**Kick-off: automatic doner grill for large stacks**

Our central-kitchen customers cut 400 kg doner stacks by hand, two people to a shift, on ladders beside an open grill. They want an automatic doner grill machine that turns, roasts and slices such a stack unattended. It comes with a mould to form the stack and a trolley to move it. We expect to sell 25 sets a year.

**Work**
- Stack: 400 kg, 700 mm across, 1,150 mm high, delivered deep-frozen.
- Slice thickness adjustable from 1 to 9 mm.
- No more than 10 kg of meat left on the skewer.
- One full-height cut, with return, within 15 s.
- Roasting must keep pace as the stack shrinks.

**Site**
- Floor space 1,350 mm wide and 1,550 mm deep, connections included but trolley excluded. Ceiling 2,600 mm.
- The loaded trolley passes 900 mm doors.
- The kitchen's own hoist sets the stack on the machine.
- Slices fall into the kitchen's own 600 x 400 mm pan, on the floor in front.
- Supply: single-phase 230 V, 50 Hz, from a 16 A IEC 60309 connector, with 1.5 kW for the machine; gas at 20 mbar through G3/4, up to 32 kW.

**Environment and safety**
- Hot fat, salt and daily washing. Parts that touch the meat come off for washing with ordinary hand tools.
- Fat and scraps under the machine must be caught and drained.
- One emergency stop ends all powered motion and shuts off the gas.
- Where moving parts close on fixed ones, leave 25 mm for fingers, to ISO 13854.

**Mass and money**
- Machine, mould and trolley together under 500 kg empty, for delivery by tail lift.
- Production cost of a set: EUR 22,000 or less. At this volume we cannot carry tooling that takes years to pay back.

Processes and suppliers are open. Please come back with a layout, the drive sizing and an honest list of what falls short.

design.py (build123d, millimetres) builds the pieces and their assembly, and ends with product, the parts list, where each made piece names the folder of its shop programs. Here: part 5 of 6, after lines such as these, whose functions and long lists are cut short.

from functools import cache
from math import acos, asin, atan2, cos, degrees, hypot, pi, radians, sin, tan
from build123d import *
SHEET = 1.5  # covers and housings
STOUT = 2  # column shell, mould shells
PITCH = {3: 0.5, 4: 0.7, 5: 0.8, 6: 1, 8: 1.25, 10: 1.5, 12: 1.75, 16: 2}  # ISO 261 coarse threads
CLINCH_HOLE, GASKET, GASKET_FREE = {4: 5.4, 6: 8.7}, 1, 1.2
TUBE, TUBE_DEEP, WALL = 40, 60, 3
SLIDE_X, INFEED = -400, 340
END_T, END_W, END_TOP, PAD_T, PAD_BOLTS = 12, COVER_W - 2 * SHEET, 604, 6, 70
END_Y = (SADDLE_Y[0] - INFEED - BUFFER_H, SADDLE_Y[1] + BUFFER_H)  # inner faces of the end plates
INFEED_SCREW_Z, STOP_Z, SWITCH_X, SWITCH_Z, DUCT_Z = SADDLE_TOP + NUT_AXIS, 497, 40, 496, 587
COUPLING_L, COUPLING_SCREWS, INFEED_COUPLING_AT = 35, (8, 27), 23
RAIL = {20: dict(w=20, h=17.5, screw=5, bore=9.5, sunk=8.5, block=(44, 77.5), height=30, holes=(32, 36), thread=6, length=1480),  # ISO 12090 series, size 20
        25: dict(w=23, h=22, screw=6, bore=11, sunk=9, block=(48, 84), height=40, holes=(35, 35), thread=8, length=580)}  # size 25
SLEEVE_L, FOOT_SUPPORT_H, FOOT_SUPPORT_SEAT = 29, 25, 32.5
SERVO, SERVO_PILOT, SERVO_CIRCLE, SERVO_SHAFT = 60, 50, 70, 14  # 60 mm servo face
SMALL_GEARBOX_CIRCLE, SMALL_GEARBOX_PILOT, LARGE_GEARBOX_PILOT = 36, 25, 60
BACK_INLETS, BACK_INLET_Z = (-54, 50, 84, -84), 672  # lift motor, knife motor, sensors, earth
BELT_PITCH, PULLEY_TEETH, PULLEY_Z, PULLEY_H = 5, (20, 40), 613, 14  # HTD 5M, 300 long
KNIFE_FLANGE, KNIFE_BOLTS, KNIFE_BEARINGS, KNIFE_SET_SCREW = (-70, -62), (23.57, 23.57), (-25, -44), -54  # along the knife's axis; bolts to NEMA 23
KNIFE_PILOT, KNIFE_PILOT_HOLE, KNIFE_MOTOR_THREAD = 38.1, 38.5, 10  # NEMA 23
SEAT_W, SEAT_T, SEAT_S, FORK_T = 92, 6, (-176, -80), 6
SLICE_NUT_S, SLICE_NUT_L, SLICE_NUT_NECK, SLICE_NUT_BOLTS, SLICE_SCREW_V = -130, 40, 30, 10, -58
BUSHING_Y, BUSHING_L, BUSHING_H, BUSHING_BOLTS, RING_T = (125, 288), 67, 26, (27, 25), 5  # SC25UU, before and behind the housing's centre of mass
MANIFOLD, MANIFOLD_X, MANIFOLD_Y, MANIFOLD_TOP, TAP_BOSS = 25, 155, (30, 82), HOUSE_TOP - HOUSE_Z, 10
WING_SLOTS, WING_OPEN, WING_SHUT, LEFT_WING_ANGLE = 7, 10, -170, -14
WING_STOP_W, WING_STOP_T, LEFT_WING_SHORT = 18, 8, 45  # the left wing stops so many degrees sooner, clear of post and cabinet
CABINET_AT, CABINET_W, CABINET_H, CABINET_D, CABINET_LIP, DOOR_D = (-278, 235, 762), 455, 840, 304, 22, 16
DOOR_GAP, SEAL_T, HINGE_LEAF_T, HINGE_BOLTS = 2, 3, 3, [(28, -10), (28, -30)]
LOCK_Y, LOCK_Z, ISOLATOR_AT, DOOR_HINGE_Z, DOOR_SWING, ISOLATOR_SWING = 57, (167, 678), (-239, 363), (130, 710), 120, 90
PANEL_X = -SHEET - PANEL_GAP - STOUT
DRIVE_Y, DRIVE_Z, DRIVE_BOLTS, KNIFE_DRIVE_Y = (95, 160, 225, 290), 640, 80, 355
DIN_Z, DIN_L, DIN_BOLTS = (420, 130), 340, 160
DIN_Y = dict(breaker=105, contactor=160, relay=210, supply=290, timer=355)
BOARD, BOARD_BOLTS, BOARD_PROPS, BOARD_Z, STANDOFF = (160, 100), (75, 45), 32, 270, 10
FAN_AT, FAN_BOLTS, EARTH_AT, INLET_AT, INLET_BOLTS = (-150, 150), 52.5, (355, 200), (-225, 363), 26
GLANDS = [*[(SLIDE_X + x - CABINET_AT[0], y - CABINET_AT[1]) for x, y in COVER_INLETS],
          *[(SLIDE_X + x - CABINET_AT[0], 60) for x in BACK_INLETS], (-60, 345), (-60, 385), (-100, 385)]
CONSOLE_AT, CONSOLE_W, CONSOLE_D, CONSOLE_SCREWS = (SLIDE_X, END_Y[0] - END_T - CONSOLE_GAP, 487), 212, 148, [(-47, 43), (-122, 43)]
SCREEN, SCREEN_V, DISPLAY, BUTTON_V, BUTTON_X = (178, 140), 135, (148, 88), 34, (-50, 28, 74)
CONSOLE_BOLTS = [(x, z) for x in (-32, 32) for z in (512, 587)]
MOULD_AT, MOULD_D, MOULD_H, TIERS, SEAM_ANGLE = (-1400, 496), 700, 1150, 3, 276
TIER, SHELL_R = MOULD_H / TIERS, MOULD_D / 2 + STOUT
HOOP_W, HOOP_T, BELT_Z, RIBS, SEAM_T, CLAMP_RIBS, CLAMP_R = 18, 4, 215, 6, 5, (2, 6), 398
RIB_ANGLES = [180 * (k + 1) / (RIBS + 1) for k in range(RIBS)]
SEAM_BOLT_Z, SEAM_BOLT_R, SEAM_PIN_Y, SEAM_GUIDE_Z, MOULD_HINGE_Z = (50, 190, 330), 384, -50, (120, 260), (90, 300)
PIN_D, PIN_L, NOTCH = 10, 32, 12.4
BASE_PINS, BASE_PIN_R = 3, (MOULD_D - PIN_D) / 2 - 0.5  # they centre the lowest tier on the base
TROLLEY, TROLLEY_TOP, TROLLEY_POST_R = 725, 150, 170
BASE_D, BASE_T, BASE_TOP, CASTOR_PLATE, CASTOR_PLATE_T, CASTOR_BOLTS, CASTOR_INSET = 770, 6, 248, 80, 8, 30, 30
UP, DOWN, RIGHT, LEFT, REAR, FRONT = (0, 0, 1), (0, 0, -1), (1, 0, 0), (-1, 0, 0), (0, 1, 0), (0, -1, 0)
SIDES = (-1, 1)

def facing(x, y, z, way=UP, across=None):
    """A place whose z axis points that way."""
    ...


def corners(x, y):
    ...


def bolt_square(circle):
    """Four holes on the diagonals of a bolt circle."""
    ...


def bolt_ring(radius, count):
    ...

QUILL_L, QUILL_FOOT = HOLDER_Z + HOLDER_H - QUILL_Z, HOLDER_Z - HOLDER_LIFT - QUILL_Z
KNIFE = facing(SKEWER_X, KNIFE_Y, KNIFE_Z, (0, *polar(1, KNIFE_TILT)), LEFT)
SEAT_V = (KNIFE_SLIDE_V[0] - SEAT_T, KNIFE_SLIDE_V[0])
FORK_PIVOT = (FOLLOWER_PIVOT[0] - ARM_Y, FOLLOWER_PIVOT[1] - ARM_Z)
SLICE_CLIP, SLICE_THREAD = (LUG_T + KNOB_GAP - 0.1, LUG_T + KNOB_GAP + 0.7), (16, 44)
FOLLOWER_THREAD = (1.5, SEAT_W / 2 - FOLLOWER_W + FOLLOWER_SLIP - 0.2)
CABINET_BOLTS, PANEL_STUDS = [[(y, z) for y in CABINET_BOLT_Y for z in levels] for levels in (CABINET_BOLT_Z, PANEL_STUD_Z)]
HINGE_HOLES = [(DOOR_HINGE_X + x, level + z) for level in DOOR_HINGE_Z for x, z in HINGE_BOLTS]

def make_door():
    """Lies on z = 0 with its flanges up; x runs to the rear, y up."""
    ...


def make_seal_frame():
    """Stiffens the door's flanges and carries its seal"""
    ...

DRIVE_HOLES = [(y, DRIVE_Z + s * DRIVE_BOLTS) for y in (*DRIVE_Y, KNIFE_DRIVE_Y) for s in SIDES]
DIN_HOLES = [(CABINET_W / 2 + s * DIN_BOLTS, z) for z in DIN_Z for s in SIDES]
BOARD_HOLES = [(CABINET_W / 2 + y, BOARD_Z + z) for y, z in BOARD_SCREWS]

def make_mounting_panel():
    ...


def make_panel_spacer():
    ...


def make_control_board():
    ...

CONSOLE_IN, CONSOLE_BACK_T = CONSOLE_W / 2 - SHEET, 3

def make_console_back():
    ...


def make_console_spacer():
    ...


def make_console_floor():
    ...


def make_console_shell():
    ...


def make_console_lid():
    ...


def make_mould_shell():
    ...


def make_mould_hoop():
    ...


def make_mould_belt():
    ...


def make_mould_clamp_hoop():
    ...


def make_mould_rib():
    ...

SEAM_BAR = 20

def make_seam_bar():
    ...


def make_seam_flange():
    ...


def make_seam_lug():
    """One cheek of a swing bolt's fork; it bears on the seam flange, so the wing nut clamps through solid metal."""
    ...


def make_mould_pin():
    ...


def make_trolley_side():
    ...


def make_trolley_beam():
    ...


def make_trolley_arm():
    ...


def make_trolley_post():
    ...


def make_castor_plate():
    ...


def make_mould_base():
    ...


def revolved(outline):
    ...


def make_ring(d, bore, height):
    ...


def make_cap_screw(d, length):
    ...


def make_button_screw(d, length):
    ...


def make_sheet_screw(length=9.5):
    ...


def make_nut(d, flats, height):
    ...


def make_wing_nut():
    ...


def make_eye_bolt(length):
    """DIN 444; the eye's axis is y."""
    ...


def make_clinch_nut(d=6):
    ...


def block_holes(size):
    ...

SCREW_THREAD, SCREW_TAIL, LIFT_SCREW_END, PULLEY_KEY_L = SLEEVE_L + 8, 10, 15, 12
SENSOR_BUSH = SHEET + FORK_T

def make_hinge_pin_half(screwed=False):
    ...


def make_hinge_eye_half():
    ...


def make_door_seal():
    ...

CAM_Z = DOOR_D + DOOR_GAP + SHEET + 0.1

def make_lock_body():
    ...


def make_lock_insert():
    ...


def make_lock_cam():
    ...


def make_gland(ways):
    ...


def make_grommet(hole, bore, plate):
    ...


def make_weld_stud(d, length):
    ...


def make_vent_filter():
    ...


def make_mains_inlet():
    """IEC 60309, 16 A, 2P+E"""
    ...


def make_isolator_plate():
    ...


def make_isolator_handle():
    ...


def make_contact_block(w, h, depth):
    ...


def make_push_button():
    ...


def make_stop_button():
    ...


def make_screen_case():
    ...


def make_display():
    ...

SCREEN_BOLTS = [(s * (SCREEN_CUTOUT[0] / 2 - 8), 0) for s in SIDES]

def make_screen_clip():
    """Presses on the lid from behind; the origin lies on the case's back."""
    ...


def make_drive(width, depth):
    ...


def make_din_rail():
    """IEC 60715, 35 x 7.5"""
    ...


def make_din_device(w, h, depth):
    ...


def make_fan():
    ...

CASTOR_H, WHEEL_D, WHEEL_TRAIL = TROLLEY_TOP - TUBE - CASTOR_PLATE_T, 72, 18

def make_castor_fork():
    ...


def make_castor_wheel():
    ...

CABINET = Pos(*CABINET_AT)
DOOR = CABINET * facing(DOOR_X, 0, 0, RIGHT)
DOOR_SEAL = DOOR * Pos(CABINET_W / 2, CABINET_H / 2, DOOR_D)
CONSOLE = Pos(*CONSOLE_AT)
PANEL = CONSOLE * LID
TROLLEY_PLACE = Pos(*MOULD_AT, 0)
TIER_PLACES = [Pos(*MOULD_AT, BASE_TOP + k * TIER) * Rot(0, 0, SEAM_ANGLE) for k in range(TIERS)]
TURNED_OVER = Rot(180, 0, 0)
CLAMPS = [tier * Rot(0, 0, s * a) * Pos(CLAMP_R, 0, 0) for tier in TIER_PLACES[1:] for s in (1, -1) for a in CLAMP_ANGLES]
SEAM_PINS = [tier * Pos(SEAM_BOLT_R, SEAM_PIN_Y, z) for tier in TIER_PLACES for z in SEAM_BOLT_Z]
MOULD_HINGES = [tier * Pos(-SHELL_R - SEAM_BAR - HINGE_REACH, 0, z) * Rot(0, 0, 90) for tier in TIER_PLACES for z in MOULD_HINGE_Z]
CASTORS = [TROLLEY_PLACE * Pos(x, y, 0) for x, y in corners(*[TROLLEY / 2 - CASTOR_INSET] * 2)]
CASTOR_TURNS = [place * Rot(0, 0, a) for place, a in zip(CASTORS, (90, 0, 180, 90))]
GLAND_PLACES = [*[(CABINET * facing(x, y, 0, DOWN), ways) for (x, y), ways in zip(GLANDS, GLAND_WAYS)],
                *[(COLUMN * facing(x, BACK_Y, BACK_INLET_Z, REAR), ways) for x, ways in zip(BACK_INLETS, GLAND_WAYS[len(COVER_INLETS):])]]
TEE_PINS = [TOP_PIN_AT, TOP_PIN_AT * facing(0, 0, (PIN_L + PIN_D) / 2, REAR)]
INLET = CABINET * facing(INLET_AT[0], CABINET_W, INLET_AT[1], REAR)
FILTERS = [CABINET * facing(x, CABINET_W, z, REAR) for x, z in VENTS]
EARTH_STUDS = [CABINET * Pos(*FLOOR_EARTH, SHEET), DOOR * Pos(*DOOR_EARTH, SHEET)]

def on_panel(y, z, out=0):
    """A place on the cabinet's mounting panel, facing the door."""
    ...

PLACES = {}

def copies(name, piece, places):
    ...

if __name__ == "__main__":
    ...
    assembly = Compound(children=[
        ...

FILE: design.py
        *copies("Door hinge screw", make_button_screw(6, 10), [CABINET * facing(x, CABINET_W + GASKET + HINGE_LEAF_T, z, REAR) for x, z in HINGE_HOLES]),  # Door hinge screw
        *copies("Door", make_door(), [DOOR]),  # Door
        *copies("Seal frame", make_seal_frame(), [DOOR_SEAL]),  # Seal frame
        *copies("Door seal", make_door_seal(), [DOOR_SEAL]),  # Door seal
        *copies("Lock body", make_lock_body(), [DOOR * Pos(LOCK_Y, z) for z in LOCK_Z]),  # Lock body
        *copies("Lock insert", make_lock_insert(), [DOOR * Pos(LOCK_Y, z) for z in LOCK_Z]),  # Lock insert
        *copies("Lock nut", make_nut(22, 27, 5), [DOOR * Pos(LOCK_Y, z, SHEET) for z in LOCK_Z]),  # Lock nut
        *copies("Lock cam", make_lock_cam(), [DOOR * Pos(LOCK_Y, z, CAM_Z) for z in LOCK_Z]),  # Lock cam
        *copies("Lock cam screw", make_button_screw(5, 10), [DOOR * Pos(LOCK_Y, z, CAM_Z + 4) for z in LOCK_Z]),  # Lock cam screw
        *copies("Cabinet bolt seal", make_ring(14, 8.05, GASKET), [CABINET * facing(-SHEET, y, z, LEFT) for y, z in CABINET_BOLTS]),  # Cabinet bolt seal
        *copies("Cabinet nut", make_nut(8, 13, 6.8), [CABINET * facing(-SHEET - GASKET, y, z, LEFT) for y, z in CABINET_BOLTS]),  # Cabinet nut
        *copies("Panel stud", make_weld_stud(8, 25), [CABINET * facing(-SHEET, y, z, LEFT) for y, z in PANEL_STUDS]),  # Panel stud
        *copies("Panel spacer", make_panel_spacer(), [CABINET * facing(-SHEET, y, z, LEFT) for y, z in PANEL_STUDS]),  # Panel spacer
        *copies("Mounting panel", make_mounting_panel(), [CABINET * facing(PANEL_X, 0, 0, RIGHT)]),  # Mounting panel
        *copies("Panel stud nut", make_nut(8, 13, 6.8), [on_panel(y, z) for y, z in PANEL_STUDS]),  # Panel stud nut
        *copies("Panel nut", make_clinch_nut(4), [on_panel(y, z, -STOUT) * TURNED_OVER for y, z in DRIVE_HOLES + DIN_HOLES]),  # Panel nut
        *copies("Servo drive", make_drive(50, 130), [on_panel(y, DRIVE_Z) for y in DRIVE_Y]),  # Servo drive
        *copies("Knife drive", make_drive(36, 95), [on_panel(KNIFE_DRIVE_Y, DRIVE_Z)]),  # Knife drive
        *copies("Drive screw", make_button_screw(4, 8), [on_panel(y, z, 3) for y, z in DRIVE_HOLES]),  # Drive screw
        *copies("DIN rail", make_din_rail(), [on_panel(CABINET_W / 2, z) for z in DIN_Z]),  # DIN rail
        *copies("DIN rail screw", make_button_screw(4, 6), [on_panel(y, z, 1) for y, z in DIN_HOLES]),  # DIN rail screw
        *copies("Circuit breaker", make_din_device(36, 85, 76), [on_panel(DIN_Y["breaker"], DIN_Z[0])]),  # Circuit breaker
        *copies("Contactor", make_din_device(45, 78, 92), [on_panel(DIN_Y["contactor"], DIN_Z[0])]),  # Contactor
        *copies("Safety relay", make_din_device(23, 100, 120), [on_panel(DIN_Y["relay"], DIN_Z[0])]),  # Safety relay
        *copies("Power supply", make_din_device(86, 125, 132), [on_panel(DIN_Y["supply"], DIN_Z[0])]),  # Power supply

        *copies("Gas timer", make_din_device(18, 90, 70), [on_panel(DIN_Y["timer"], DIN_Z[0])]),  # Gas timer
        *copies("Terminal strip", make_din_device(210, 56, 48), [on_panel(CABINET_W / 2, DIN_Z[1])]),  # Terminal strip
        *copies("Standoff", make_ring(4.2, 3, STANDOFF), [on_panel(y, z, -STOUT) for y, z in BOARD_HOLES]),  # Standoff
        *copies("Control board", make_control_board(), [on_panel(CABINET_W / 2, BOARD_Z, STANDOFF - STOUT)]),  # Control board
        *copies("Board screw", make_cap_screw(3, 6), [on_panel(y, z, STANDOFF - STOUT + 1.6) for y, z in BOARD_HOLES]),  # Board screw
        *copies("Earth stud", revolved([(0, 0), (6, 0), (6, 15.4), (4.8, 16), (0, 16)]), [on_panel(*EARTH_AT, -STOUT)]),  # Earth stud
        *copies("Weld stud", make_weld_stud(6, 10), EARTH_STUDS),  # Weld stud
        *copies("Earth nut", make_nut(6, 10, 5.2), [on_panel(*EARTH_AT), *[stud * Pos(0, 0, 0.8) for stud in EARTH_STUDS]]),  # Earth nut
        *copies("Fan", make_fan(), [CABINET * facing(FAN_AT[0], CABINET_W - SHEET, FAN_AT[1], FRONT)]),  # Fan
        *copies("Vent filter", make_vent_filter(), FILTERS),  # Vent filter
        *copies("Fan screw", make_sheet_screw(13), [place * Pos(x, y, 2) for place in FILTERS for x, y in corners(FAN_BOLTS, FAN_BOLTS)]),  # Fan screw
        *copies("Gland", make_gland(1), [place for place, ways in GLAND_PLACES if ways == 1]),  # Gland
        *copies("Twin gland", make_gland(2), [place for place, ways in GLAND_PLACES if ways == 2]),  # Twin gland
        *copies("Triple gland", make_gland(3), [place for place, ways in GLAND_PLACES if ways == 3]),  # Triple gland
        *copies("Gland nut", make_nut(20, 24, 5), [place * facing(0, 0, -SHEET, DOWN) for place, _ in GLAND_PLACES]),  # Gland nut
        *copies("Mains inlet", make_mains_inlet(), [INLET]),  # Mains inlet
        *copies("Inlet screw", make_sheet_screw(), [INLET * Pos(x, y, 3) for x, y in corners(INLET_BOLTS, INLET_BOLTS)]),  # Inlet screw
        *copies("Isolator plate", make_isolator_plate(), [CABINET * facing(ISOLATOR_AT[0], 0, ISOLATOR_AT[1], FRONT)]),  # Isolator plate
        *copies("Isolator handle", make_isolator_handle(), [CABINET * facing(ISOLATOR_AT[0], 0, ISOLATOR_AT[1], FRONT)]),  # Isolator handle
        *copies("Isolator switch", make_contact_block(46, 54, 60), [CABINET * facing(ISOLATOR_AT[0], SHEET, ISOLATOR_AT[1], FRONT)]),  # Isolator switch
        # console
        *copies("Console back", make_console_back(), [CONSOLE]),  # Console back
        *copies("Console floor", make_console_floor(), [CONSOLE]),  # Console floor
        *copies("Console spacer", make_console_spacer(), [facing(SLIDE_X + x, CONSOLE_AT[1], z, REAR) for x, z in CONSOLE_BOLTS]),  # Console spacer
        *copies("Console screw", make_cap_screw(6, 35), [facing(SLIDE_X + x, CONSOLE_AT[1] - CONSOLE_BACK_T, z, FRONT) for x, z in CONSOLE_BOLTS]),  # Console screw
        *copies("Console grommet", make_grommet(20, 14, CONSOLE_BACK_T), [facing(SLIDE_X, CONSOLE_AT[1], DUCT_Z, REAR)]),  # Console grommet
        *copies("Switch grommet", make_grommet(10, 6, CONSOLE_BACK_T), [facing(SLIDE_X + SWITCH_X, CONSOLE_AT[1], SWITCH_Z, REAR)]),  # Switch grommet
        *copies("End plate grommet", make_grommet(20, 14, END_T), [facing(SLIDE_X, y + s * END_T, DUCT_Z, (0, s, 0)) for s, y in zip(SIDES, END_Y)]),  # End plate grommet
        *copies("Console shell", make_console_shell(), [CONSOLE]),  # Console shell
        *copies("Console lid", make_console_lid(), [PANEL]),  # Console lid
        *copies("Console shell screw", make_sheet_screw(), [CONSOLE * facing(s * CONSOLE_W / 2, y, z, (s, 0, 0)) for s in SIDES for y, z in CONSOLE_SCREWS]),  # Console shell screw
        *copies("Screen case", make_screen_case(), [PANEL * Pos(0, SCREEN_V)]),  # Screen case
        *copies("Display", make_display(), [PANEL * Pos(0, SCREEN_V)]),  # Display
        *copies("Screen clip", make_screen_clip(), [PANEL * Pos(x, SCREEN_V + y, -28) * Rot(0, 0, 90 - 90 * s) for s, (x, y) in zip(SIDES, SCREEN_BOLTS)]),  # Screen clip
        *copies("Screen screw", make_cap_screw(4, 8), [PANEL * facing(x, SCREEN_V + y, -30, DOWN) for x, y in SCREEN_BOLTS]),  # Screen screw
        *copies("Stop disc", make_ring(60, 22.3, 1), [PANEL * Pos(BUTTON_X[0], BUTTON_V)]),  # Stop disc
        *copies("Stop button", make_stop_button(), [PANEL * Pos(BUTTON_X[0], BUTTON_V, 1)]),  # Stop button
        *copies("Start button", make_push_button(), [PANEL * Pos(BUTTON_X[1], BUTTON_V)]),  # Start button
        *copies("Halt button", make_push_button(), [PANEL * Pos(BUTTON_X[2], BUTTON_V)]),  # Halt button
        *copies("Contact block", make_contact_block(30, 40, 42), [PANEL * Pos(x, BUTTON_V, -SHEET) for x in BUTTON_X]),  # Contact block
        # trolley and mould
        *copies("Trolley side", make_trolley_side(), [TROLLEY_PLACE * Rot(0, 0, 90 * k) * facing((TUBE - TROLLEY) / 2, 0, TROLLEY_TOP - TUBE / 2, REAR) for k in range(4)]),  # Trolley side
        *copies("Trolley beam", make_trolley_beam(), [TROLLEY_PLACE * facing(0, TUBE - TROLLEY / 2, TROLLEY_TOP - TUBE / 2, REAR)]),  # Trolley beam
        *copies("Trolley arm", make_trolley_arm(), [TROLLEY_PLACE * facing(s * TUBE / 2, 0, TROLLEY_TOP - TUBE / 2, (s, 0, 0)) for s in SIDES]),  # Trolley arm
        *copies("Trolley post", make_trolley_post(), [TROLLEY_PLACE * Rot(0, 0, 90 * k) * Pos(-TROLLEY_POST_R, 0, TROLLEY_TOP) for k in range(4)]),  # Trolley post
        *copies("Castor plate", make_castor_plate(), [place * Pos(0, 0, CASTOR_H) for place in CASTORS]),  # Castor plate
        *copies("Castor fork", make_castor_fork(), CASTOR_TURNS),  # Castor fork
        *copies("Castor wheel", make_castor_wheel(), [place * facing(WHEEL_TRAIL, 0, WHEEL_D / 2, REAR) for place in CASTOR_TURNS]),  # Castor wheel
        *copies("Castor screw", make_cap_screw(6, 10), [place * facing(x, y, CASTOR_H - 2.5, DOWN) for place in CASTORS for x, y in corners(CASTOR_BOLTS, CASTOR_BOLTS)]),  # Castor screw
        *copies("Mould base", make_mould_base(), [TIER_PLACES[0] * Pos(0, 0, -BASE_T)]),  # Mould base
        *copies("Mould shell", make_mould_shell(), [tier * Rot(0, 0, a) for tier in TIER_PLACES for a in (0, 180)]),  # Mould shell
        *copies("Mould hoop", make_mould_hoop(), [tier * Pos(0, 0, z) * Rot(a, 0, 0) for tier, z in ((TIER_PLACES[0], HOOP_T / 2), (TIER_PLACES[-1], TIER - HOOP_T / 2)) for a in (0, 180)]),  # Mould hoop
        *copies("Mould clamp hoop", make_mould_clamp_hoop(), [tier * Pos(0, 0, s * HOOP_T / 2) * Rot(a, 0, 0) for tier in TIER_PLACES[1:] for s in SIDES for a in (0, 180)]),  # Mould clamp hoop
        *copies("Mould belt", make_mould_belt(), [tier * Pos(0, 0, BELT_Z) * Rot(a, 0, 0) for tier in TIER_PLACES for a in (0, 180)]),  # Mould belt
        *copies("Mould rib", make_mould_rib(), [tier * Rot(0, 0, s * a) * Pos(SHELL_R, 0, HOOP_T) for tier in TIER_PLACES for s in (1, -1) for a in RIB_ANGLES]),  # Mould rib
        *copies("Seam flange", make_seam_flange(), [tier * Pos(SHELL_R, SEAM_T / 2) for tier in TIER_PLACES]),  # Seam flange
        *copies("Seam bar", make_seam_bar(), [tier * Pos(x, s * SEAM_T / 2) for tier in TIER_PLACES for x, s in ((-SHELL_R - SEAM_BAR, 1), (-SHELL_R - SEAM_BAR, -1), (SHELL_R, -1))]),  # Seam bar
        *copies("Seam lug", make_seam_lug(), [tier * Pos(0, 0, z + s * (NOTCH + SEAM_T) / 2) for tier in TIER_PLACES for z in SEAM_BOLT_Z for s in SIDES]),  # Seam lug
        *copies("Hinge pin half", make_hinge_pin_half(), MOULD_HINGES),  # Hinge pin half
        *copies("Hinge eye half", make_hinge_eye_half(), MOULD_HINGES),  # Hinge eye half
        *copies("Mould pin", make_mould_pin(), SEAM_PINS + [place * facing(0, 0, -HOOP_T - PIN_D / 2, REAR) for place in CLAMPS] + [tier * facing(SHELL_R + 12, -SEAM_T - PIN_L / 2, z, REAR) for tier in TIER_PLACES for z in SEAM_GUIDE_Z] + [TIER_PLACES[0] * Pos(x, y, PIN_L / 2 - BASE_T) for x, y in bolt_ring(BASE_PIN_R, BASE_PINS)] + TEE_PINS),  # Mould pin
        *copies("Seam bolt", make_eye_bolt(80), [place * facing(0, 0, 0, REAR) for place in SEAM_PINS]),  # Seam bolt
        *copies("Clamp bolt", make_eye_bolt(40), [place * Pos(0, 0, -HOOP_T - PIN_D / 2) for place in CLAMPS]),  # Clamp bolt
        *copies("Wing nut", make_wing_nut(), [place * facing(0, SEAM_T - SEAM_PIN_Y, 0, REAR, UP) for place in SEAM_PINS] + [place * facing(0, 0, HOOP_T, UP, REAR) for place in CLAMPS]),  # Wing nut
    ])

    STAINLESS = "stainless steel"
    SKEWER_MOTOR = "servo gearmotor 230 V 200 W, 0.64 N m, 3000 rpm, absolute encoder, planetary gearbox 100:1"
    INFEED_SERVO = "servo motor 230 V 200 W, 0.64 N m, 3000 rpm, absolute encoder"
    LIFT_SERVO = "servo motor 230 V 400 W, 1.27 N m, 3000 rpm, absolute encoder, spring-applied brake 24 V 7 W"
    BURNER_SERVO = "servo gearmotor 230 V 100 W, 0.32 N m, 3000 rpm, absolute encoder, planetary gearbox 20:1"
    KNIFE_DRIVE = "brushless motor 24 V 180 W, 0.43 N m, 4000 rpm, Hall sensors, IP67, with plug"
    GAS_TAP = "gas tap with knob, flame failure device and piezo igniter, M10x1"
    ANGLE_SENSOR = "Hall angle sensor 24 V with return spring 0.2 N m, stainless, IP67, to 150 C, with PTFE lead"

    def made(name, material="stainless steel 304", finish=STAINLESS):
        return {"folder": name, "material": material, "finish": finish}

    def bought(name, grams, finish="steel", material=None, threads=None):
        return {"bought": name, "grams": grams, "finish": finish, **({"material": material} if material else {}), **({"threads": threads} if threads else {})}

    def standard(name, material="stainless steel 304"):
        return {"bought": name, "finish": STAINLESS, "material": material}

    HARD_CLINCH_NUT = standard("CLINCH M6", "hardened stainless steel A286")  # the kind that is made for stainless sheet

    def outside(d, pitch, start, end):
        return {"male": True, "d": d, "pitch": pitch, "from": [0, 0, start], "to": [0, 0, end]}

    def inside(d, pitch, start, end):
        return {**outside(d, pitch, start, end), "male": False}

    def tapped(d, mouths, way, depth):
        return [{"male": False, "d": d, "pitch": PITCH[d], "from": list(at), "to": list(Vector(at) + Vector(way) * depth)} for at in mouths]

    def block_threads(size):
        return tapped(RAIL[size]["screw"], [(x, RAIL[size]["height"], z) for x, z in block_holes(size)], FRONT, RAIL[size]["thread"] + 0.5)

    def every(*names):
        return [f"{name}-{k + 1}" for name in names for k in range(len(PLACES[name]))]

    def some(name, *numbers):
        return [f"{name}-{k}" for k in numbers]

    def run(name, first, count):
        return some(name, *range(first, first + count))

    pieces = {
        "Left skid": made("left_skid"),
        "Right skid": made("right_skid"),
        "Upright": made("upright"),
        "Slide rail": made("slide_rail"),
        "Valve nut bar": made("valve_nut_bar"),
        "Deck rail": made("deck_rail"),
        "Cross rail": made("cross_rail"),
        "Bearer": made("bearer"),
        "Rail cap": made("rail_cap"),
        "Bearer cap": made("bearer_cap"),
        "Foot boss": made("foot_boss"),
        "Levelling foot": bought("levelling foot M16, rubber pad 65", 260, "black rubber", "stainless steel 304", [outside(16, 2, 70, 21)]),
        "Slide pad": made("slide_pad"),
        "Bed plate": made("bed_plate"),
        "Deck post": made("deck_post"),
        "Deck": made("deck"),
        "Deck collar": made("deck_collar"),
        "Deck rim": made("deck_rim"),
        "Deck side rim": made("deck_side_rim"),
        "Slot rim": made("slot_rim"),
        "Drain pipe": made("drain_pipe"),
        "Splash wall": made("splash_wall"),
        "Deck screw seal": bought("bonded seal M6, stainless with FKM lip", 0.5, STAINLESS, "stainless steel 304"),
        "Deck screw": standard("ISO7380 M6x12"),
        "Drip tray": made("drip_tray"),
        "Post": made("post"),
        "Post cap": made("post_cap"),
        "Top arm rear": made("top_arm_rear"),
        "Top arm": made("top_arm"),
        "Stiffener": made("stiffener"),
        "Screw boss": made("screw_boss"),
        "Wing screw": bought("wing screw DIN 316 M12x25 A2", 70, STAINLESS, "stainless steel 304", [outside(12, 1.75, 25, 0)]),
        "Holder block": made("holder_block"),
        "Clamp lever": bought("clamp lever M10x32 A2", 130, STAINLESS, "stainless steel 304", [outside(10, 1.5, 32, 0)]),
        "Quill": {**made("quill"), "threads": [inside(12, PITCH[12], QUILL_L, QUILL_L - 22)]},
        "Quill stem": {**made("quill_stem"), "threads": [outside(12, PITCH[12], -4, -18)]},
        "Top bush": made("top_bush", "phosphor bronze", "bronze"),
        "Guide plate": made("guide_plate"),
        "Guide block": made("guide_block", "acetal (POM)", "white plastic"),
        "Guide washer": standard("ISO7089 M6"),
        "Guide screw": standard("ISO4762 M6x25"),
        "Spindle housing": made("spindle_housing"),
        "Housing screw": standard("ISO4762 M8x12"),
        "Spindle bearing cup": bought("tapered roller bearing 30210", 170),
        "Spindle bearing cone": bought("tapered roller bearing 30210", 370),
        "Spindle seal": bought("shaft seal 60x90x8 FKM", 45, "black rubber", "rubber FKM"),
        "Spindle": made("spindle"),
        "Spindle nut": bought("self-locking nut KM10, M50x1.5", 140, threads=[inside(50, 1.5, 0, 11)]),
        "Spindle cap": made("spindle_cap"),
        "Spindle cap screw": standard("ISO4762 M4x10"),
        "Gear key": bought("parallel key DIN 6885 A 14x9x32", 28),
        "Gear": made("gear", "steel C45", "blackened steel"),
        "Gear set screw": standard("ISO4026 M8x10"),
        "Skewer motor": bought(SKEWER_MOTOR, 3450, "black paint", threads=tapped(6, [(x, y, 0) for x, y in bolt_square(SERVO_CIRCLE)], DOWN, 12)),
        "Skewer motor shaft": bought(SKEWER_MOTOR, 170),
        "Skewer motor plate": made("skewer_motor_plate"),
        "Skewer motor screw": standard("ISO4762 M6x16"),
        "Motor dowel": standard("ISO2338 5x16"),
        "Motor plate screw": standard("ISO4762 M8x16"),
        "Pinion": made("pinion", "steel C45", "blackened steel"),
        "Pinion set screw": standard("ISO4026 M5x5"),
        "Gear guard": made("gear_guard"),
        "Gear guard screw": standard("ISO4762 M6x80"),
        "Umbrella": made("umbrella"),
        "Umbrella set screw": standard("ISO4026 M6x10"),
        "Drive pin": standard("ISO2338 12x65"),
        "Skewer socket": made("skewer_socket"),
        "Meat plate": made("meat_plate"),
        "Skewer rod": made("skewer_rod"),
        "Skewer tip": made("skewer_tip"),
        "Front end plate": made("front_end_plate"),
        "Rear end plate": made("rear_end_plate"),
        "Pad screw": standard("ISO4762 M6x16"),
        "Rail bar": made("rail_bar", "aluminium 6061-T6", "aluminium"),
        "Rail bar screw": standard("ISO10642 M8x30"),
        "Infeed rail": bought("linear guide size 25", 1860),
        "Infeed rail screw": standard("ISO4762 M6x25"),
        "Infeed block": bought("linear guide size 25", 510, threads=block_threads(25)),
        "Saddle": made("saddle", "aluminium 6061-T6", "aluminium"),
        "Saddle dowel": standard("ISO2338 6x20"),
        "Saddle screw": standard("ISO4762 M6x16"),
        "Nut block": made("nut_block", "aluminium 6061-T6", "aluminium"),
        "Infeed nut block screw": standard("ISO4762 M6x20"),
        "Infeed screw": bought("ball screw 16x5", 900, threads=[outside(12, 1, -SLEEVE_L + 1, -SCREW_THREAD)]),
        "Infeed nut": bought("ball screw 16x5", 190),
        "Feed nut screw": standard("ISO4762 M5x20"),
        "Fixed support": bought("support bearing FK12, angular-contact pair", 220, "blackened steel"),
        "Fixed support rings": bought("support bearing FK12, angular-contact pair", 40),
        "Fixed support screw": standard("ISO4762 M4x16"),
        "Floating support": bought("support bearing FF12", 120, "blackened steel"),
        "Floating support ring": bought("support bearing FF12", 10),
        "Floating support screw": standard("ISO4762 M4x10"),
        "Screw lock nut": bought("self-locking nut M12x1 for support bearings", 8, "blackened steel", threads=[inside(12, 1, 0, 6)]),
        "Infeed coupling": bought("jaw coupling 30x35, bores 10 and 14", 50, "aluminium", threads=tapped(5, [(15, 0, z) for z in COUPLING_SCREWS], LEFT, 10)),
        "Coupling set screw": standard("ISO4026 M5x8"),
        "Spacer": made("spacer"),
        "Coupling guard": made("coupling_guard"),
        "Cable tube": made("cable_tube"),
        "Infeed motor plate": made("infeed_motor_plate", "aluminium 6061-T6", "aluminium"),
        "Spacer screw": standard("ISO4762 M6x80"),
        "Infeed motor": bought(INFEED_SERVO, 980, "black paint"),
        "Infeed motor shaft": bought(INFEED_SERVO, 70),
        "Servo screw": standard("ISO4762 M5x16"),
        "Buffer": bought("polyurethane buffer 20x28, M6, 95 Shore A", 18, "black rubber", "polyurethane rubber", [outside(6, 1, 0, -7)]),
        "Limit switch": bought("inductive proximity switch M12, 24 V, 8 mm on all metals", 30, threads=[outside(12, 1, 0, -50)]),
        "Switch nut": standard("ISO4035 M12x1"),
        "Slide cover": made("slide_cover"),
        "Slide cover screw": standard("ISO7380 M5x10"),
        "Grommet": bought("rubber grommet 20", 3, "black rubber", "rubber EPDM"),
        "Column cheek": made("column_cheek"),
        "Cheek screw": standard("ISO7380 M6x25"),
        "Column foot": made("column_foot"),
        "Spine": made("spine"),
        "Spine rib": made("spine_rib"),
        "Column head": made("column_head"),
        "Foot grommet": bought("grommet 12.5 for 10 mm plate", 2, "black rubber", "silicone"),
        "Head grommet": bought("grommet 12.5 for 18 mm plate", 2, "black rubber", "silicone"),
        "Cable clamp": bought("clamp for two cables, 7 and 4", 6, "black plastic", "PA6"),
        "Cable clamp screw": standard("ISO4762 M5x10"),
        "Column earth screw": standard("ISO4762 M6x8"),
        "Head screw": standard("ISO10642 M8x25"),
        "Top beam": made("top_beam"),
        "Beam cap": made("beam_cap"),
        "Strip nut bar": made("strip_nut_bar"),
        "Guide strip": made("guide_strip"),
        "Guide strip screw": standard("ISO4762 M6x30"),
        "Lift rail": bought("linear guide size 20", 3270),
        "Lift rail screw": standard("ISO4762 M5x16"),
        "Lift block": bought("linear guide size 20", 300, threads=block_threads(20)),
        "Lift carriage": made("lift_carriage", "aluminium 6061-T6", "aluminium"),
        "Carriage screw": standard("ISO4762 M5x20"),
        "Lift nut plate": made("lift_nut_plate", "aluminium 6061-T6", "aluminium"),
        "Nut plate screw": standard("ISO4762 M6x20"),
        "Lift screw": bought("ball screw 20x20", 3500, threads=[outside(12, 1, -SLEEVE_L + 1, -SCREW_THREAD)]),
        "Lift nut": bought("ball screw 20x20", 350),
        "Lift nut screw": standard("ISO7380 M6x20"),
        "Lift motor plate": made("lift_motor_plate"),
        "Lift plate washer": standard("ISO7089 M6"),
        "Lift plate screw": standard("ISO4762 M6x20"),
        "Lift motor": bought(LIFT_SERVO, 1850, "black paint"),
        "Lift motor shaft": bought(LIFT_SERVO, 70),
        "Motor pulley": bought("timing pulley HTD 5M, 20 teeth, with keyway", 25, "aluminium", threads=tapped(5, [(15, 0, PULLEY_H / 2)], LEFT, 8)),
        "Screw pulley": bought("timing pulley HTD 5M, 40 teeth, with keyway and one flange", 110, "aluminium", threads=tapped(5, [(31, 0, PULLEY_H / 2)], LEFT, 25)),
        "Pulley key": bought("parallel key DIN 6885 A 3x3x12", 0.8),
        "Pulley set screw": standard("ISO4026 M5x5"),
        "Belt": bought("timing belt HTD 300-5M-9", 12, "black rubber", "rubber CR"),
        "Column shell": made("column_shell"),
        "Shell screw": standard("ISO7380 M5x12"),
        "Shell foot screw": standard("ISO7380 M5x12"),
        "Slot lip": bought("clip-on silicone lip profile for 2 mm sheet", 85, "black rubber", "silicone"),
        "Column back": made("column_back"),
        "Column back screw": standard("TAPPING 4.2x9.5"),
        "Column upper back": made("column_upper_back"),
        "Upper back screw": standard("ISO7380 M5x10"),
        "Tongue": made("tongue"),
        "Tongue flange": made("tongue_flange"),
        "Tongue screw": standard("ISO10642 M8x30"),
        "Lead clamp": bought("flat clamp for two cables, 7 and 4", 3, "black plastic", "PA6"),
        "Lead clamp screw": standard("ISO4762 M4x10"),
        "Arm root": made("arm_root"),
        "Arm dowel": standard("ISO2338 5x16"),
        "Arm screw": standard("ISO4762 M8x30"),
        "Knife arm": made("knife_arm"),
        "Arm cap": made("arm_cap"),
        "Arm gusset": made("arm_gusset"),
        "Arm grommet": bought("grommet 12.5 for 2 mm sheet", 1, "black rubber", "silicone"),
        "Head fork": {**made("head_fork"), "threads": [{**tapped(10, [(-FORK_T / 2, *FORK_PIVOT)], RIGHT, FORK_T)[0], "pitch": 1}]},
        "Head seat": made("head_seat"),
        "Slot liner": bought("oblong silicone grommet 22x10", 1, "black rubber", "silicone"),
        "Seat lug": made("seat_lug"),
        "Slice screw": {**made("slice_screw"), "threads": [outside(8, PITCH[8], *SLICE_THREAD)]},
        "Slice O-ring": {"bought": "ORING 8x1.5", "finish": "black rubber", "material": "rubber FKM"},
        "Slice screw clip": standard("DIN6799 6"),
        "Slice nut": {**made("slice_nut", "phosphor bronze", "bronze"), "threads": tapped(8, [(0, -SLICE_NUT_L / 2, SLICE_SCREW_V - SEAT_V[1])], REAR, SLICE_NUT_L)},
        "Slice nut screw": standard("ISO4762 M4x30"),
        "Knife slide": made("knife_slide"),
        "Knife housing": made("knife_housing"),
        "Knife bearing outer": standard("BEARING 6002"),
        "Knife bearing inner": standard("BEARING 6002"),
        "Knife seal": bought("shaft seal 18x32x6 FKM", 6, "black rubber", "rubber FKM"),
        "Arbor": made("arbor"),
        "Arbor circlip": {**bought("circlip DIN 471 15x1", 1), "flexible": True},
        "Arbor set screw": standard("ISO4026 M4x4"),
        "Knife motor": bought(KNIFE_DRIVE, 1000, "black paint", threads=tapped(4, [(x, y, 0) for x, y in corners(*KNIFE_BOLTS)], DOWN, KNIFE_MOTOR_THREAD)),
        "Knife motor shaft": bought(KNIFE_DRIVE, 24),
        "Knife motor screw": standard("ISO4762 M4x30"),
        "Blade": made("blade", "stainless steel 420", "polished stainless steel"),
        "Blade screw": bought("flat-head blade screw M6x10 A2", 8, STAINLESS, "stainless steel 304", [outside(6, 1, 0, -10)]),
        "Blade guard": made("blade_guard", "stainless steel 304", "polished stainless steel"),
        "Guard back": made("guard_back"),
        "Guard screw": standard("ISO7380 M4x8"),
        "Motor cover": made("motor_cover"),
        "Cover knob": bought("knurled screw 24, M4x6 A2", 26, STAINLESS, "stainless steel 304", [outside(4, 0.7, 0, -6)]),
        "Follower": made("follower"),
        "Follower stop": standard("ISO2338 4x10"),
        "Sensor shield": made("sensor_shield", "stainless steel 304", "polished stainless steel"),
        "Angle sensor": bought(ANGLE_SENSOR, 45, STAINLESS, threads=[outside(10, 1, 0, SENSOR_BUSH)]),
        "Angle sensor shaft": bought(ANGLE_SENSOR, 6),
        "Follower screw": {**made("follower_screw"), "threads": [outside(10, 1, *FOLLOWER_THREAD)]},
        "Shaft support": bought("shaft support SK25", 130, "aluminium", threads=tapped(6, [(0, 0, 60)], DOWN, 12.5)),
        "Shaft support screw": standard("ISO4762 M6x20"),
        "Shaft set screw": standard("ISO4026 M6x12"),
        "Burner shaft": made("burner_shaft", "hardened shaft steel", "chrome"),
        "Stop ring": bought("rubber stop ring 25x38x5", 4, "black rubber", "rubber NBR"),
        "Ball bushing": bought("linear ball bearing unit SC25UU", 600, "aluminium", threads=tapped(8, [(x, y, BUSHING_H) for x, y in corners(*BUSHING_BOLTS)], DOWN, 18)),
        "Burner bridge": made("burner_bridge"),
        "Bushing screw": standard("ISO7380 M8x20"),
        "Burner nut block screw": standard("ISO7380 M6x20"),
        "Burner fin": made("burner_fin"),
        "Burner screw": bought("lead screw Tr20x4 with bronze nut", 950, threads=[outside(12, 1, -SLEEVE_L + 1, -SCREW_THREAD)]),
        "Burner nut": bought("lead screw Tr20x4 with bronze nut", 190, "bronze", "phosphor bronze"),
        "Burner fixed support": bought("support bearing BK12, angular-contact pair", 360, "blackened steel"),
        "Burner fixed rings": bought("support bearing BK12, angular-contact pair", 40),
        "Burner floating support": bought("support bearing BF12", 250, "blackened steel"),
        "Burner floating ring": bought("support bearing BF12", 10),
        "Burner support screw": standard("ISO4762 M6x40"),
        "Burner coupling": bought("jaw coupling 30x35, bores 10", 55, "aluminium", threads=tapped(5, [(15, 0, z) for z in COUPLING_SCREWS], LEFT, 10)),
        "Burner motor bracket": made("burner_motor_bracket", "aluminium 6061-T6", "aluminium"),
        "Burner coupling guard": made("burner_coupling_guard"),
        "Bracket nut": HARD_CLINCH_NUT,
        "Bracket screw": standard("ISO4762 M6x25"),
        "Burner motor": bought(BURNER_SERVO, 900, "black paint", threads=tapped(4, [(x, y, 0) for x, y in bolt_square(SMALL_GEARBOX_CIRCLE)], DOWN, 8)),
        "Burner motor shaft": bought(BURNER_SERVO, 35),
        "Burner motor screw": standard("ISO4762 M4x12"),
        "Burner floor": made("burner_floor"),
        "Fin screw": standard("ISO4762 M8x20"),
        "Left burner shell": made("left_burner_shell"),
        "Right burner shell": made("right_burner_shell"),
        "Burner top": made("burner_top"),
        "Hood": made("hood"),
        "Probe rail": made("probe_rail"),
        "Burner box": bought("ceramic plaque gas burner 2 kW", 480, "brass"),
        "Burner plaque": bought("ceramic plaque gas burner 2 kW", 170, "#d9c4b2 paint", "ceramic"),
        "Burner box screw": standard("TAPPING 4.2x9.5"),
        "Probe nut": HARD_CLINCH_NUT,
        "Thermocouple": bought("flame thermocouple M6", 20, "brass", threads=[outside(6, 1, 0, -8)]),
        "Spark electrode": bought("spark electrode M6 with ceramic sleeve", 15, threads=[outside(6, 1, 0, -8)]),
        "Gas header": made("gas_header"),
        "Manifold": made("manifold"),
        "Manifold cap": made("manifold_cap"),
        "Gas nipple": made("gas_nipple"),
        "Tap boss": made("tap_boss"),
        "Burner tap": bought(GAS_TAP, 150, "brass", "brass CW617N", [outside(10, 1, 0, -TAP_BOSS)]),
        "Tap knob": bought(GAS_TAP, 22, "black plastic", "bakelite"),
        "Burner back": made("burner_back"),
        "Burner back screw": standard("TAPPING 4.2x9.5"),
        "Hinge block": made("hinge_block"),
        "Wing bush": bought("bronze bush 12x16x15", 11, "bronze", "phosphor bronze"),
        "Hinge lug": made("hinge_lug"),
        "Hinge lug screw": standard("ISO7380 M5x10"),
        "Left wing stop": made("left_wing_stop"),
        "Wing stop": made("wing_stop"),
        "Wing rod": made("wing_rod"),
        "Wing": made("wing"),
        "Friction washer": bought("bronze thrust washer 6x16x3", 4, "bronze", "phosphor bronze"),
        "Wing spring washer": standard("DIN137 M6"),
        "Wing pivot screw": standard("ISO7380 M6x20"),
        "Gas valve": bought("gas regulator with solenoid valve G3/4, 24 V 12 W", 750, "aluminium"),
        "Gas valve screw": standard("ISO4762 M6x16"),
        "Cabinet bar": made("cabinet_bar"),
        "Cabinet stud": standard("ISO4026 M8x20"),
        "Cabinet body": made("cabinet_body"),
        "Cabinet floor": made("cabinet_floor"),
        "Cabinet roof": made("cabinet_roof"),
        "Cabinet sill": made("cabinet_sill"),
        "Door hinge pin": bought("lift-off cabinet hinge 85 with stop, stainless", 90, STAINLESS, "stainless steel 304"),
        "Door hinge eye": bought("lift-off cabinet hinge 85 with stop, stainless", 55, STAINLESS, "stainless steel 304"),
        "Hinge gasket": bought("flat gasket 22x40x1.2, EPDM", 1, "black rubber", "rubber EPDM"),
        "Door hinge nut": HARD_CLINCH_NUT,
        "Door hinge screw": standard("ISO7380 M6x10"),
        "Door": made("door"),
        "Seal frame": made("seal_frame"),
        "Door seal": bought("self-adhesive door seal 12x3, EPDM foam", 16, "black rubber", "foam"),
        "Lock body": bought("quarter-turn lock with gasket, stainless, IP65", 35, "chrome", threads=[outside(22, 1.5, 0, 16)]),
        "Lock insert": bought("quarter-turn lock with gasket, stainless, IP65", 25, "chrome", threads=tapped(5, [(0, 0, CAM_Z + 3.8)], DOWN, 12.8)),
        "Lock nut": bought("lock nut M22x1.5", 10, threads=[inside(22, 1.5, 0, 5)]),
        "Lock cam": bought("ramped cam 45 for quarter-turn locks, stainless", 25, STAINLESS, "stainless steel 304"),
        "Lock cam screw": standard("ISO7380 M5x10"),
        "Cabinet bolt seal": bought("bonded seal M8, stainless with NBR lip", 1, STAINLESS, "stainless steel 304"),
        "Cabinet nut": standard("ISO4032 M8"),
        "Panel stud": bought("weld stud M8x25, ISO 13918", 10, STAINLESS, "stainless steel 304", [outside(8, 1.25, 25, 0.8)]),
        "Panel spacer": made("panel_spacer"),
        "Mounting panel": made("mounting_panel", "galvanised steel DX51D", "zinc steel"),
        "Panel stud nut": standard("ISO4032 M8"),
        "Panel nut": standard("CLINCH M4"),
        "Servo drive": bought("servo drive 230 V, 400 W, 2.8 A rated, 9 A peak, with ready contact, brake output and RS-485", 900, "dark grey plastic"),
        "Knife drive": bought("brushless motor drive 24 V, 10 A, twice that at peak, with enable input, ready contact and brake chopper", 450, "black paint"),
        "Drive screw": standard("ISO7380 M4x8"),
        "DIN rail": bought("DIN rail 35x7.5", 110, "zinc steel"),
        "DIN rail screw": standard("ISO7380 M4x6"),
        "Circuit breaker": bought("circuit breaker C10, two poles, DIN rail clip", 240, "light grey plastic"),
        "Contactor": bought("safety contactor, four poles, 20 A at 230 V and at 24 V DC, coil 24 V, DIN rail clip", 350, "dark grey plastic"),
        "Safety relay": bought("two-channel safety relay 24 V with monitored reset, DIN rail clip", 190, "yellow plastic"),
        "Power supply": bought("power supply 230 V to 24 V 20 A, DIN rail clip", 1300, "aluminium"),
        "Gas timer": bought("on-delay time relay 24 V, 90 s, DIN rail clip", 60, "light grey plastic"),
        "Terminal strip": bought("terminal blocks 2.5 mm2, 40 ways, 4 A fuses in the 24 V branches, DIN rail clip", 320, "light grey plastic"),
        "Standoff": standard("STANDOFF M3x10"),
        "Control board": made("control_board", "FR4", "green plastic"),
        "Board screw": standard("ISO4762 M3x6"),
        "Earth stud": standard("STUD M6x16"),
        "Weld stud": bought("weld stud M6x10, ISO 13918", 3, STAINLESS, "stainless steel 304", [outside(6, 1, 10, 0.8)]),
        "Earth nut": standard("ISO4032 M6"),
        "Fan": bought("fan 119 mm, 24 V 3 W", 180, "black plastic", "PBT-GF30"),
        "Vent filter": bought("louvred filter 124 with mat and gasket, IP54", 60, "light grey plastic", "ABS"),
        "Fan screw": standard("TAPPING 4.2x13"),
        "Gland": bought("cable gland M20 for 5 to 9", 12, "black plastic", "PA6", [outside(20, 1.5, 0, -10)]),
        "Twin gland": bought("cable gland M20 with a seal for 2 x 5", 12, "black plastic", "PA6", [outside(20, 1.5, 0, -10)]),
        "Triple gland": bought("cable gland M20 with a seal for 3 x 4", 12, "black plastic", "PA6", [outside(20, 1.5, 0, -10)]),
        "Gland nut": bought("lock nut M20x1.5", 3, "black plastic", "PA6", [inside(20, 1.5, 0, 5)]),
        "Mains inlet": bought("appliance inlet IEC 60309, 230 V 16 A, 2P+E", 90, "#2a58b0 plastic", "PA6"),
        "Inlet screw": standard("TAPPING 4.2x9.5"),
        "Isolator plate": bought("isolator operator, red on yellow", 30, "#e8a020 plastic", "PA6", [outside(22, 1.5, 0, -14)]),
        "Isolator handle": bought("isolator operator, red on yellow", 20, "#d8401e plastic", "PA6"),
        "Isolator switch": bought("main switch block, two poles, 20 A", 110, "dark grey plastic", "PA6", [inside(22, 1.5, 0, -15)]),
        "Console back": made("console_back"),
        "Console floor": made("console_floor"),
        "Console spacer": made("console_spacer"),
        "Console screw": standard("ISO4762 M6x35"),
        "Console grommet": bought("grommet 20 for 3 mm sheet", 3, "black rubber", "silicone"),
        "Switch grommet": bought("grommet 10 for 3 mm sheet", 1, "black rubber", "silicone"),
        "End plate grommet": bought("grommet 20 for 12 mm plate", 4, "black rubber", "silicone"),
        "Console shell": made("console_shell"),
        "Console lid": made("console_lid"),
        "Console shell screw": standard("TAPPING 4.2x9.5"),
        "Screen case": bought("touch panel 7 inch, 24 V 7 W", 480, "black plastic", threads=tapped(4, [(x, y, -28) for x, y in SCREEN_BOLTS], UP, 8)),
        "Display": bought("touch panel 7 inch, 24 V 7 W", 70, "#8a8aa0 plastic", "glass"),
        "Screen clip": bought("touch panel mounting bracket", 35, "zinc steel"),
        "Screen screw": standard("ISO4762 M4x8"),
        "Stop disc": bought("emergency stop legend disc 60", 4, "#e6dc32 plastic", "PC"),
        "Stop button": bought("emergency stop button 40, 22 mm", 40, "#f04020 plastic", "PA6", [outside(22, 1.5, 0, -14)]),
        "Start button": bought("push button, green, 22 mm", 20, "#9fd0b0 plastic", "PA6", [outside(22, 1.5, 0, -14)]),
        "Halt button": bought("push button, red, 22 mm", 20, "#901828 plastic", "PA6", [outside(22, 1.5, 0, -14)]),
        "Contact block": bought("switch block with two contacts, 24 V 3 A", 25, "dark grey plastic", "PA6", [inside(22, 1.5, 0, -15)]),
        "Trolley side": made("trolley_side"),
        "Trolley beam": made("trolley_beam"),
        "Trolley arm": made("trolley_arm"),
        "Trolley post": made("trolley_post"),
        "Castor plate": made("castor_plate"),
        "Castor fork": bought("swivel castor 72, 200 kg", 420, STAINLESS),
        "Castor wheel": bought("swivel castor 72, 200 kg", 130, "#a8202c plastic", "PA6"),
        "Castor screw": standard("ISO4762 M6x10"),
        "Mould base": made("mould_base"),
        "Mould shell": made("mould_shell"),
        "Mould hoop": made("mould_hoop"),
        "Mould clamp hoop": made("mould_clamp_hoop"),
        "Mould belt": made("mould_belt"),
        "Mould rib": made("mould_rib"),
        "Seam flange": made("seam_flange"),
        "Seam bar": made("seam_bar"),
        "Seam lug": made("seam_lug"),
        "Hinge pin half": bought("weld-on hinge 85 with stop, stainless", 70, STAINLESS, "stainless steel 304"),
        "Hinge eye half": bought("weld-on hinge 85 with stop, stainless", 55, STAINLESS, "stainless steel 304"),
        "Mould pin": made("mould_pin"),
        "Seam bolt": bought("eye bolt DIN 444 M10x80 A2", 62, STAINLESS, "stainless steel 304", [outside(10, 1.5, 80, 35)]),
        "Clamp bolt": bought("eye bolt DIN 444 M10x40 A2", 38, STAINLESS, "stainless steel 304", [outside(10, 1.5, 40, 11)]),
        "Wing nut": standard("DIN315 M10"),
    }

    COLUMN_GLANDS, COLUMN_GLAND_NUTS = [*every("Gland")[-3:], every("Triple gland")[-1]], run("Gland nut", len(GLANDS) + 1, len(BACK_INLETS))
    CABINET_GLANDS = [c for c in every("Gland", "Twin gland", "Triple gland") if c not in COLUMN_GLANDS]

    bodies = {
        "frame": ["Left skid-1"],
        "holder": [*every("Quill", "Quill stem", "Top bush")],
        "skewer": [*every("Spindle bearing cone", "Spindle", "Spindle nut", "Gear key", "Gear", "Gear set screw", "Umbrella", "Umbrella set screw", "Drive pin", "Skewer socket", "Meat plate",
                "Skewer rod", "Skewer tip")],
        "pinion": [*every("Skewer motor shaft", "Pinion", "Pinion set screw")],
        "column": [*every("Infeed block", "Saddle", "Saddle dowel", "Saddle screw", "Infeed nut block screw", "Infeed nut", "Column cheek", "Cheek screw", "Column foot", "Spine", "Spine rib", "Column head",
                "Foot grommet", "Head grommet", "Cable clamp", "Cable clamp screw", "Column earth screw", "Head screw", "Top beam", "Beam cap", "Strip nut bar", "Guide strip",
                "Guide strip screw", "Lift rail", "Lift rail screw", "Lift motor plate", "Lift plate washer", "Lift plate screw", "Lift motor", "Belt", "Column shell", "Shell screw", "Shell foot screw",
                "Slot lip", "Column back", "Column back screw", "Column upper back", "Upper back screw"),
            "Nut block-1", *run("Feed nut screw", 1, 4), "Fixed support-2", *run("Fixed support screw", 5, 4), "Floating support-2", *run("Floating support screw", 5, 4),
            *run("Servo screw", 5, 4), *run("Buffer", 3, 2), *run("Limit switch", 2, 2), *run("Switch nut", 2, 2), *COLUMN_GLANDS, *COLUMN_GLAND_NUTS],

        "burners": [*every("Ball bushing", "Burner bridge", "Bushing screw", "Burner nut block screw", "Burner fin", "Burner nut", "Burner floor", "Fin screw", "Left burner shell",
                "Right burner shell", "Burner top", "Hood", "Probe rail", "Burner box", "Burner plaque", "Burner box screw", "Probe nut", "Thermocouple", "Spark electrode", "Gas header", "Manifold",
                "Manifold cap", "Gas nipple", "Tap boss", "Burner tap", "Tap knob", "Burner back", "Burner back screw", "Hinge block", "Wing bush", "Hinge lug", "Hinge lug screw"),
            "Nut block-2", *run("Feed nut screw", 5, 4)],
        "infeed screw": [*every("Infeed screw", "Infeed coupling", "Infeed motor shaft"), "Fixed support rings-1", "Floating support ring-1", "Screw lock nut-1", *run("Coupling set screw", 1, 2)],
        "lift screw": [*every("Lift screw", "Screw pulley", "Pulley key"), "Fixed support rings-2", "Floating support ring-2", "Screw lock nut-2", "Pulley set screw-2"],
        "burner screw": [*every("Burner screw", "Burner fixed rings", "Burner floating ring", "Burner coupling", "Burner motor shaft"), "Screw lock nut-3", *run("Coupling set screw", 3, 2)],
        "arm": [*every("Lift block", "Lift carriage", "Carriage screw", "Lift nut plate", "Nut plate screw", "Lift nut", "Lift nut screw", "Tongue", "Tongue flange", "Tongue screw", "Lead clamp",
                "Lead clamp screw", "Arm root", "Arm dowel", "Arm screw", "Knife arm", "Arm cap", "Arm gusset", "Arm grommet", "Head fork", "Head seat", "Slot liner", "Seat lug", "Follower stop",
                "Sensor shield", "Angle sensor", "Follower screw")],
        "lift motor": [*every("Lift motor shaft", "Motor pulley"), "Pulley set screw-1"],
        "slice screw": [*every("Slice screw", "Slice O-ring", "Slice screw clip")],
        "head": [*every("Slice nut", "Slice nut screw", "Knife slide", "Knife housing", "Knife bearing outer", "Knife seal", "Knife motor", "Knife motor screw", "Blade guard", "Guard back",
                "Guard screw", "Motor cover", "Cover knob")],
        "knife": [*every("Knife bearing inner", "Arbor", "Arbor circlip", "Arbor set screw", "Knife motor shaft", "Blade", "Blade screw")],
        "follower": [*every("Follower", "Angle sensor shaft")],
        "left wing": ["Left wing stop-1", "Wing rod-1", "Wing-1", "Friction washer-1", "Wing spring washer-1", "Wing pivot screw-1"],
        "right wing": ["Wing stop-1", "Wing rod-2", "Wing-2", "Friction washer-2", "Wing spring washer-2", "Wing pivot screw-2"],
        "door": [*every("Door hinge eye", "Door", "Seal frame", "Door seal", "Lock body", "Lock nut"), "Weld stud-2", "Earth nut-3"],
        "lower lock": ["Lock insert-1", "Lock cam-1", "Lock cam screw-1"],
        "upper lock": ["Lock insert-2", "Lock cam-2", "Lock cam screw-2"],
        "isolator": [*every("Isolator handle")],
    }

    def joined(how, firsts, seconds):
        """Shares the first copies out among the second, in turn; a name stands for all its copies."""
        firsts, seconds = [every(c) if isinstance(c, str) else c for c in (firsts, seconds)]
        return [[a, seconds[k * len(seconds) // len(firsts)], how] for k, a in enumerate(firsts)]

    def welded(*pairs):
        return [join for pair in pairs for join in joined("weld", *pair)]

    def pressed(*pairs):
        return [join for pair in pairs for join in joined("press", *pair)]

    def half_tier(k):
        """The copies of one half of a tier; the even halves carry the seam flange, the odd ones the swing bolts."""
        tier, odd = divmod(k, 2)
        lower = f"Mould clamp hoop-{4 * tier - 1 + odd}" if tier else f"Mould hoop-{1 + odd}"
        upper = f"Mould clamp hoop-{4 * tier + 1 + odd}" if tier < TIERS - 1 else f"Mould hoop-{3 + odd}"
        seams, clamps, guides = (len(SEAM_BOLT_Z), len(CLAMP_RIBS), len(SEAM_GUIDE_Z))
        return dict(shell=f"Mould shell-{k + 1}", hoops=[lower, upper], belt=f"Mould belt-{k + 1}", ribs=run("Mould rib", RIBS * k + 1, RIBS),
                    bars=[f"Seam bar-{3 * tier + 1 + odd}", f"Seam bar-{3 * tier + 3}" if odd else f"Seam flange-{tier + 1}"],
                    lugs=run("Seam lug", 2 * seams * tier + 1, 2 * seams * odd), seam_pins=run("Mould pin", seams * tier + 1, seams * odd), seam_bolts=run("Seam bolt", seams * tier + 1, seams * odd),
                    clamp_pins=run("Mould pin", len(SEAM_PINS) + clamps * k + 1, clamps * (tier < TIERS - 1)), clamp_bolts=run("Clamp bolt", clamps * k + 1, clamps * (tier < TIERS - 1)),
                    guides=run("Mould pin", len(SEAM_PINS) + len(CLAMPS) + guides * tier + 1, guides * odd))

    HALVES = [half_tier(k) for k in range(2 * TIERS)]
    SKIDS = every("Left skid", "Right skid")
    *BASE_STOPS, TOP_PIN, CROSS_PIN = every("Mould pin")[-BASE_PINS - 2:]

    joins = [
        *welded(*[(some("Upright", *numbers), name) for numbers, names in (((1, 2), ("Left skid", "Slide rail")), ((3, 4, 5), ("Right skid", "Deck rail"))) for name in names],
                (some("Cross rail", 1, 2), some("Upright", 1, 2)), (some("Cross rail", 1, 2), some("Upright", 3, 4)),
                (some("Cross rail", 3, 4), "Slide rail"), (some("Cross rail", 3, 4), "Deck rail"), ("Bearer", ["Cross rail-4"]), ("Rail cap", [*SKIDS, *every("Slide rail", "Deck rail")]), ("Bearer cap", "Bearer"),
                ("Foot boss", SKIDS), (every("Slide pad", "Valve nut bar"), "Slide rail"), ([*some("Cross rail", 3, 4), *every("Deck rail", "Bearer", "Deck post", "Post")], "Bed plate"),
                (["Cross rail-4", *every("Post cap", "Top arm rear", "Cabinet bar")], "Post"), (every("Top arm rear", "Stiffener", "Screw boss"), "Top arm"), ("Guide plate", "Top arm rear"),
                (every("Deck collar", "Splash wall", "Deck rim", "Deck side rim", "Slot rim", "Drain pipe"), "Deck"),
                (every("Meat plate", "Skewer rod"), "Skewer socket"), (every("Meat plate", "Skewer tip"), "Skewer rod"),
                (every("Column cheek", "Spine"), "Column foot"), ("Spine rib", "Spine"), (every("Beam cap", "Strip nut bar", "Column head"), "Top beam"),
                ("Tongue", "Tongue flange"), (every("Arm root", "Arm cap", "Arm gusset", "Head fork"), "Knife arm"), ("Arm gusset", "Arm root"), (every("Head fork", "Seat lug"), "Head seat"),
                ("Burner fin", "Burner bridge"), (every("Left burner shell", "Right burner shell", "Gas header", "Hinge block"), "Burner floor"),
                (every("Left burner shell", "Right burner shell", "Hood"), "Burner top"), ("Probe rail", every("Left burner shell", "Right burner shell")),
                (every("Manifold", "Gas nipple"), "Gas header"), ("Manifold cap", every("Manifold", "Gas header")), ("Tap boss", "Manifold"), ("Wing", "Wing rod"), (every("Left wing stop", "Wing stop"), "Wing rod"),
                ("Cabinet sill", every("Cabinet floor", "Cabinet roof")), (every("Cabinet floor", "Cabinet roof", "Panel stud"), "Cabinet body"), (every("Door hinge eye", "Seal frame"), "Door"), ("Weld stud", every("Cabinet floor", "Door")),
                (every("Console floor", "Console spacer"), "Console back"), ("Console lid", "Console shell"),
                ("Trolley side", some("Trolley side", 2, 3, 4, 1)), (some("Trolley side", 2, 4) + every("Trolley arm"), "Trolley beam"), ("Trolley arm", some("Trolley side", 1, 3)),
                ("Trolley post", ["Trolley arm-1", "Trolley beam-1", "Trolley arm-2", "Trolley beam-1"]), ("Castor plate", some("Trolley side", 1, 3)), ([*every("Trolley post"), *BASE_STOPS], "Mould base"),
                *[pair for h in HALVES for pair in (([*h["hoops"], h["belt"], *h["ribs"], *h["bars"], *h["lugs"]], [h["shell"]]), (h["seam_pins"], h["lugs"][::2]), (h["seam_pins"], h["lugs"][1::2]), (h["clamp_pins"], h["hoops"][1:]), (h["guides"], h["bars"][1:]))],
                ("Hinge pin half", [h["bars"][0] for h in HALVES[::2]]), ("Hinge eye half", [h["bars"][0] for h in HALVES[1::2]]), ([f"Seam flange-{TIERS}", CROSS_PIN], [TOP_PIN])),
        *pressed(("Top bush", "Quill"), (every("Spindle bearing cup", "Spindle seal"), "Spindle housing"), (every("Spindle bearing cone", "Drive pin"), "Spindle"),
                 (every("Knife bearing outer", "Knife seal"), "Knife housing"), ("Knife bearing inner", "Arbor"), ("Follower stop", ["Head fork-1"]),
                 ("Floating support ring", every("Infeed screw", "Lift screw")), ("Burner floating ring", "Burner screw"), ("Stop ring", "Burner shaft"),
                 ("Probe nut", every("Left burner shell", "Right burner shell")), ("Wing bush", "Hinge block"), (every("Standoff", "Earth stud", "Panel nut"), "Mounting panel"),
                 ("Door hinge nut", "Cabinet body"), ("Bracket nut", "Burner coupling guard"), ("Motor dowel", "Skewer motor plate"), ("Saddle dowel", "Saddle"), ("Arm dowel", "Arm root")),
        *joined("clamp", "Slot lip", "Column shell"), *joined("clamp", every("Circuit breaker", "Contactor", "Safety relay", "Power supply", "Gas timer"), ["DIN rail-1"]), *joined("clamp", "Terminal strip", ["DIN rail-2"]),
        *joined("glue", "Door seal", "Seal frame"), *joined("glue", "Display", "Screen case"),
        *joined("glue", "Slot liner", "Head seat"),
        *joined("rests", "Drip tray", "Deck"), *joined("rests", "Skewer socket", "Spindle"),
        *joined("rests", [h["hoops"][0] for h in HALVES], ["Mould base-1"] * 2 + [h["hoops"][1] for h in HALVES[:-2]]),
    ]

    def joint(name, kind, on, moves, at, axis, span=None, **more):
        return {"name": name, "type": kind, "on": on, "moves": moves, "at": list(at), "axis": list(axis), **({"range": list(span)} if span else {}), **more}

    def z_of(place):
        return [round(v, 6) for v in Plane(place).z_dir]

    def rotor(name, on, place):
        return joint(name, "hinge", on, name, place.position, z_of(place))

    KNIFE_AXIS, KNIFE_UP = z_of(KNIFE), list(Plane(KNIFE).y_dir)
    LOCKS = ("lower lock", "upper lock")
    LEFT_WING = (WING_SHUT + 180 + LEFT_WING_ANGLE, WING_OPEN + 180 + LEFT_WING_ANGLE - LEFT_WING_SHORT)
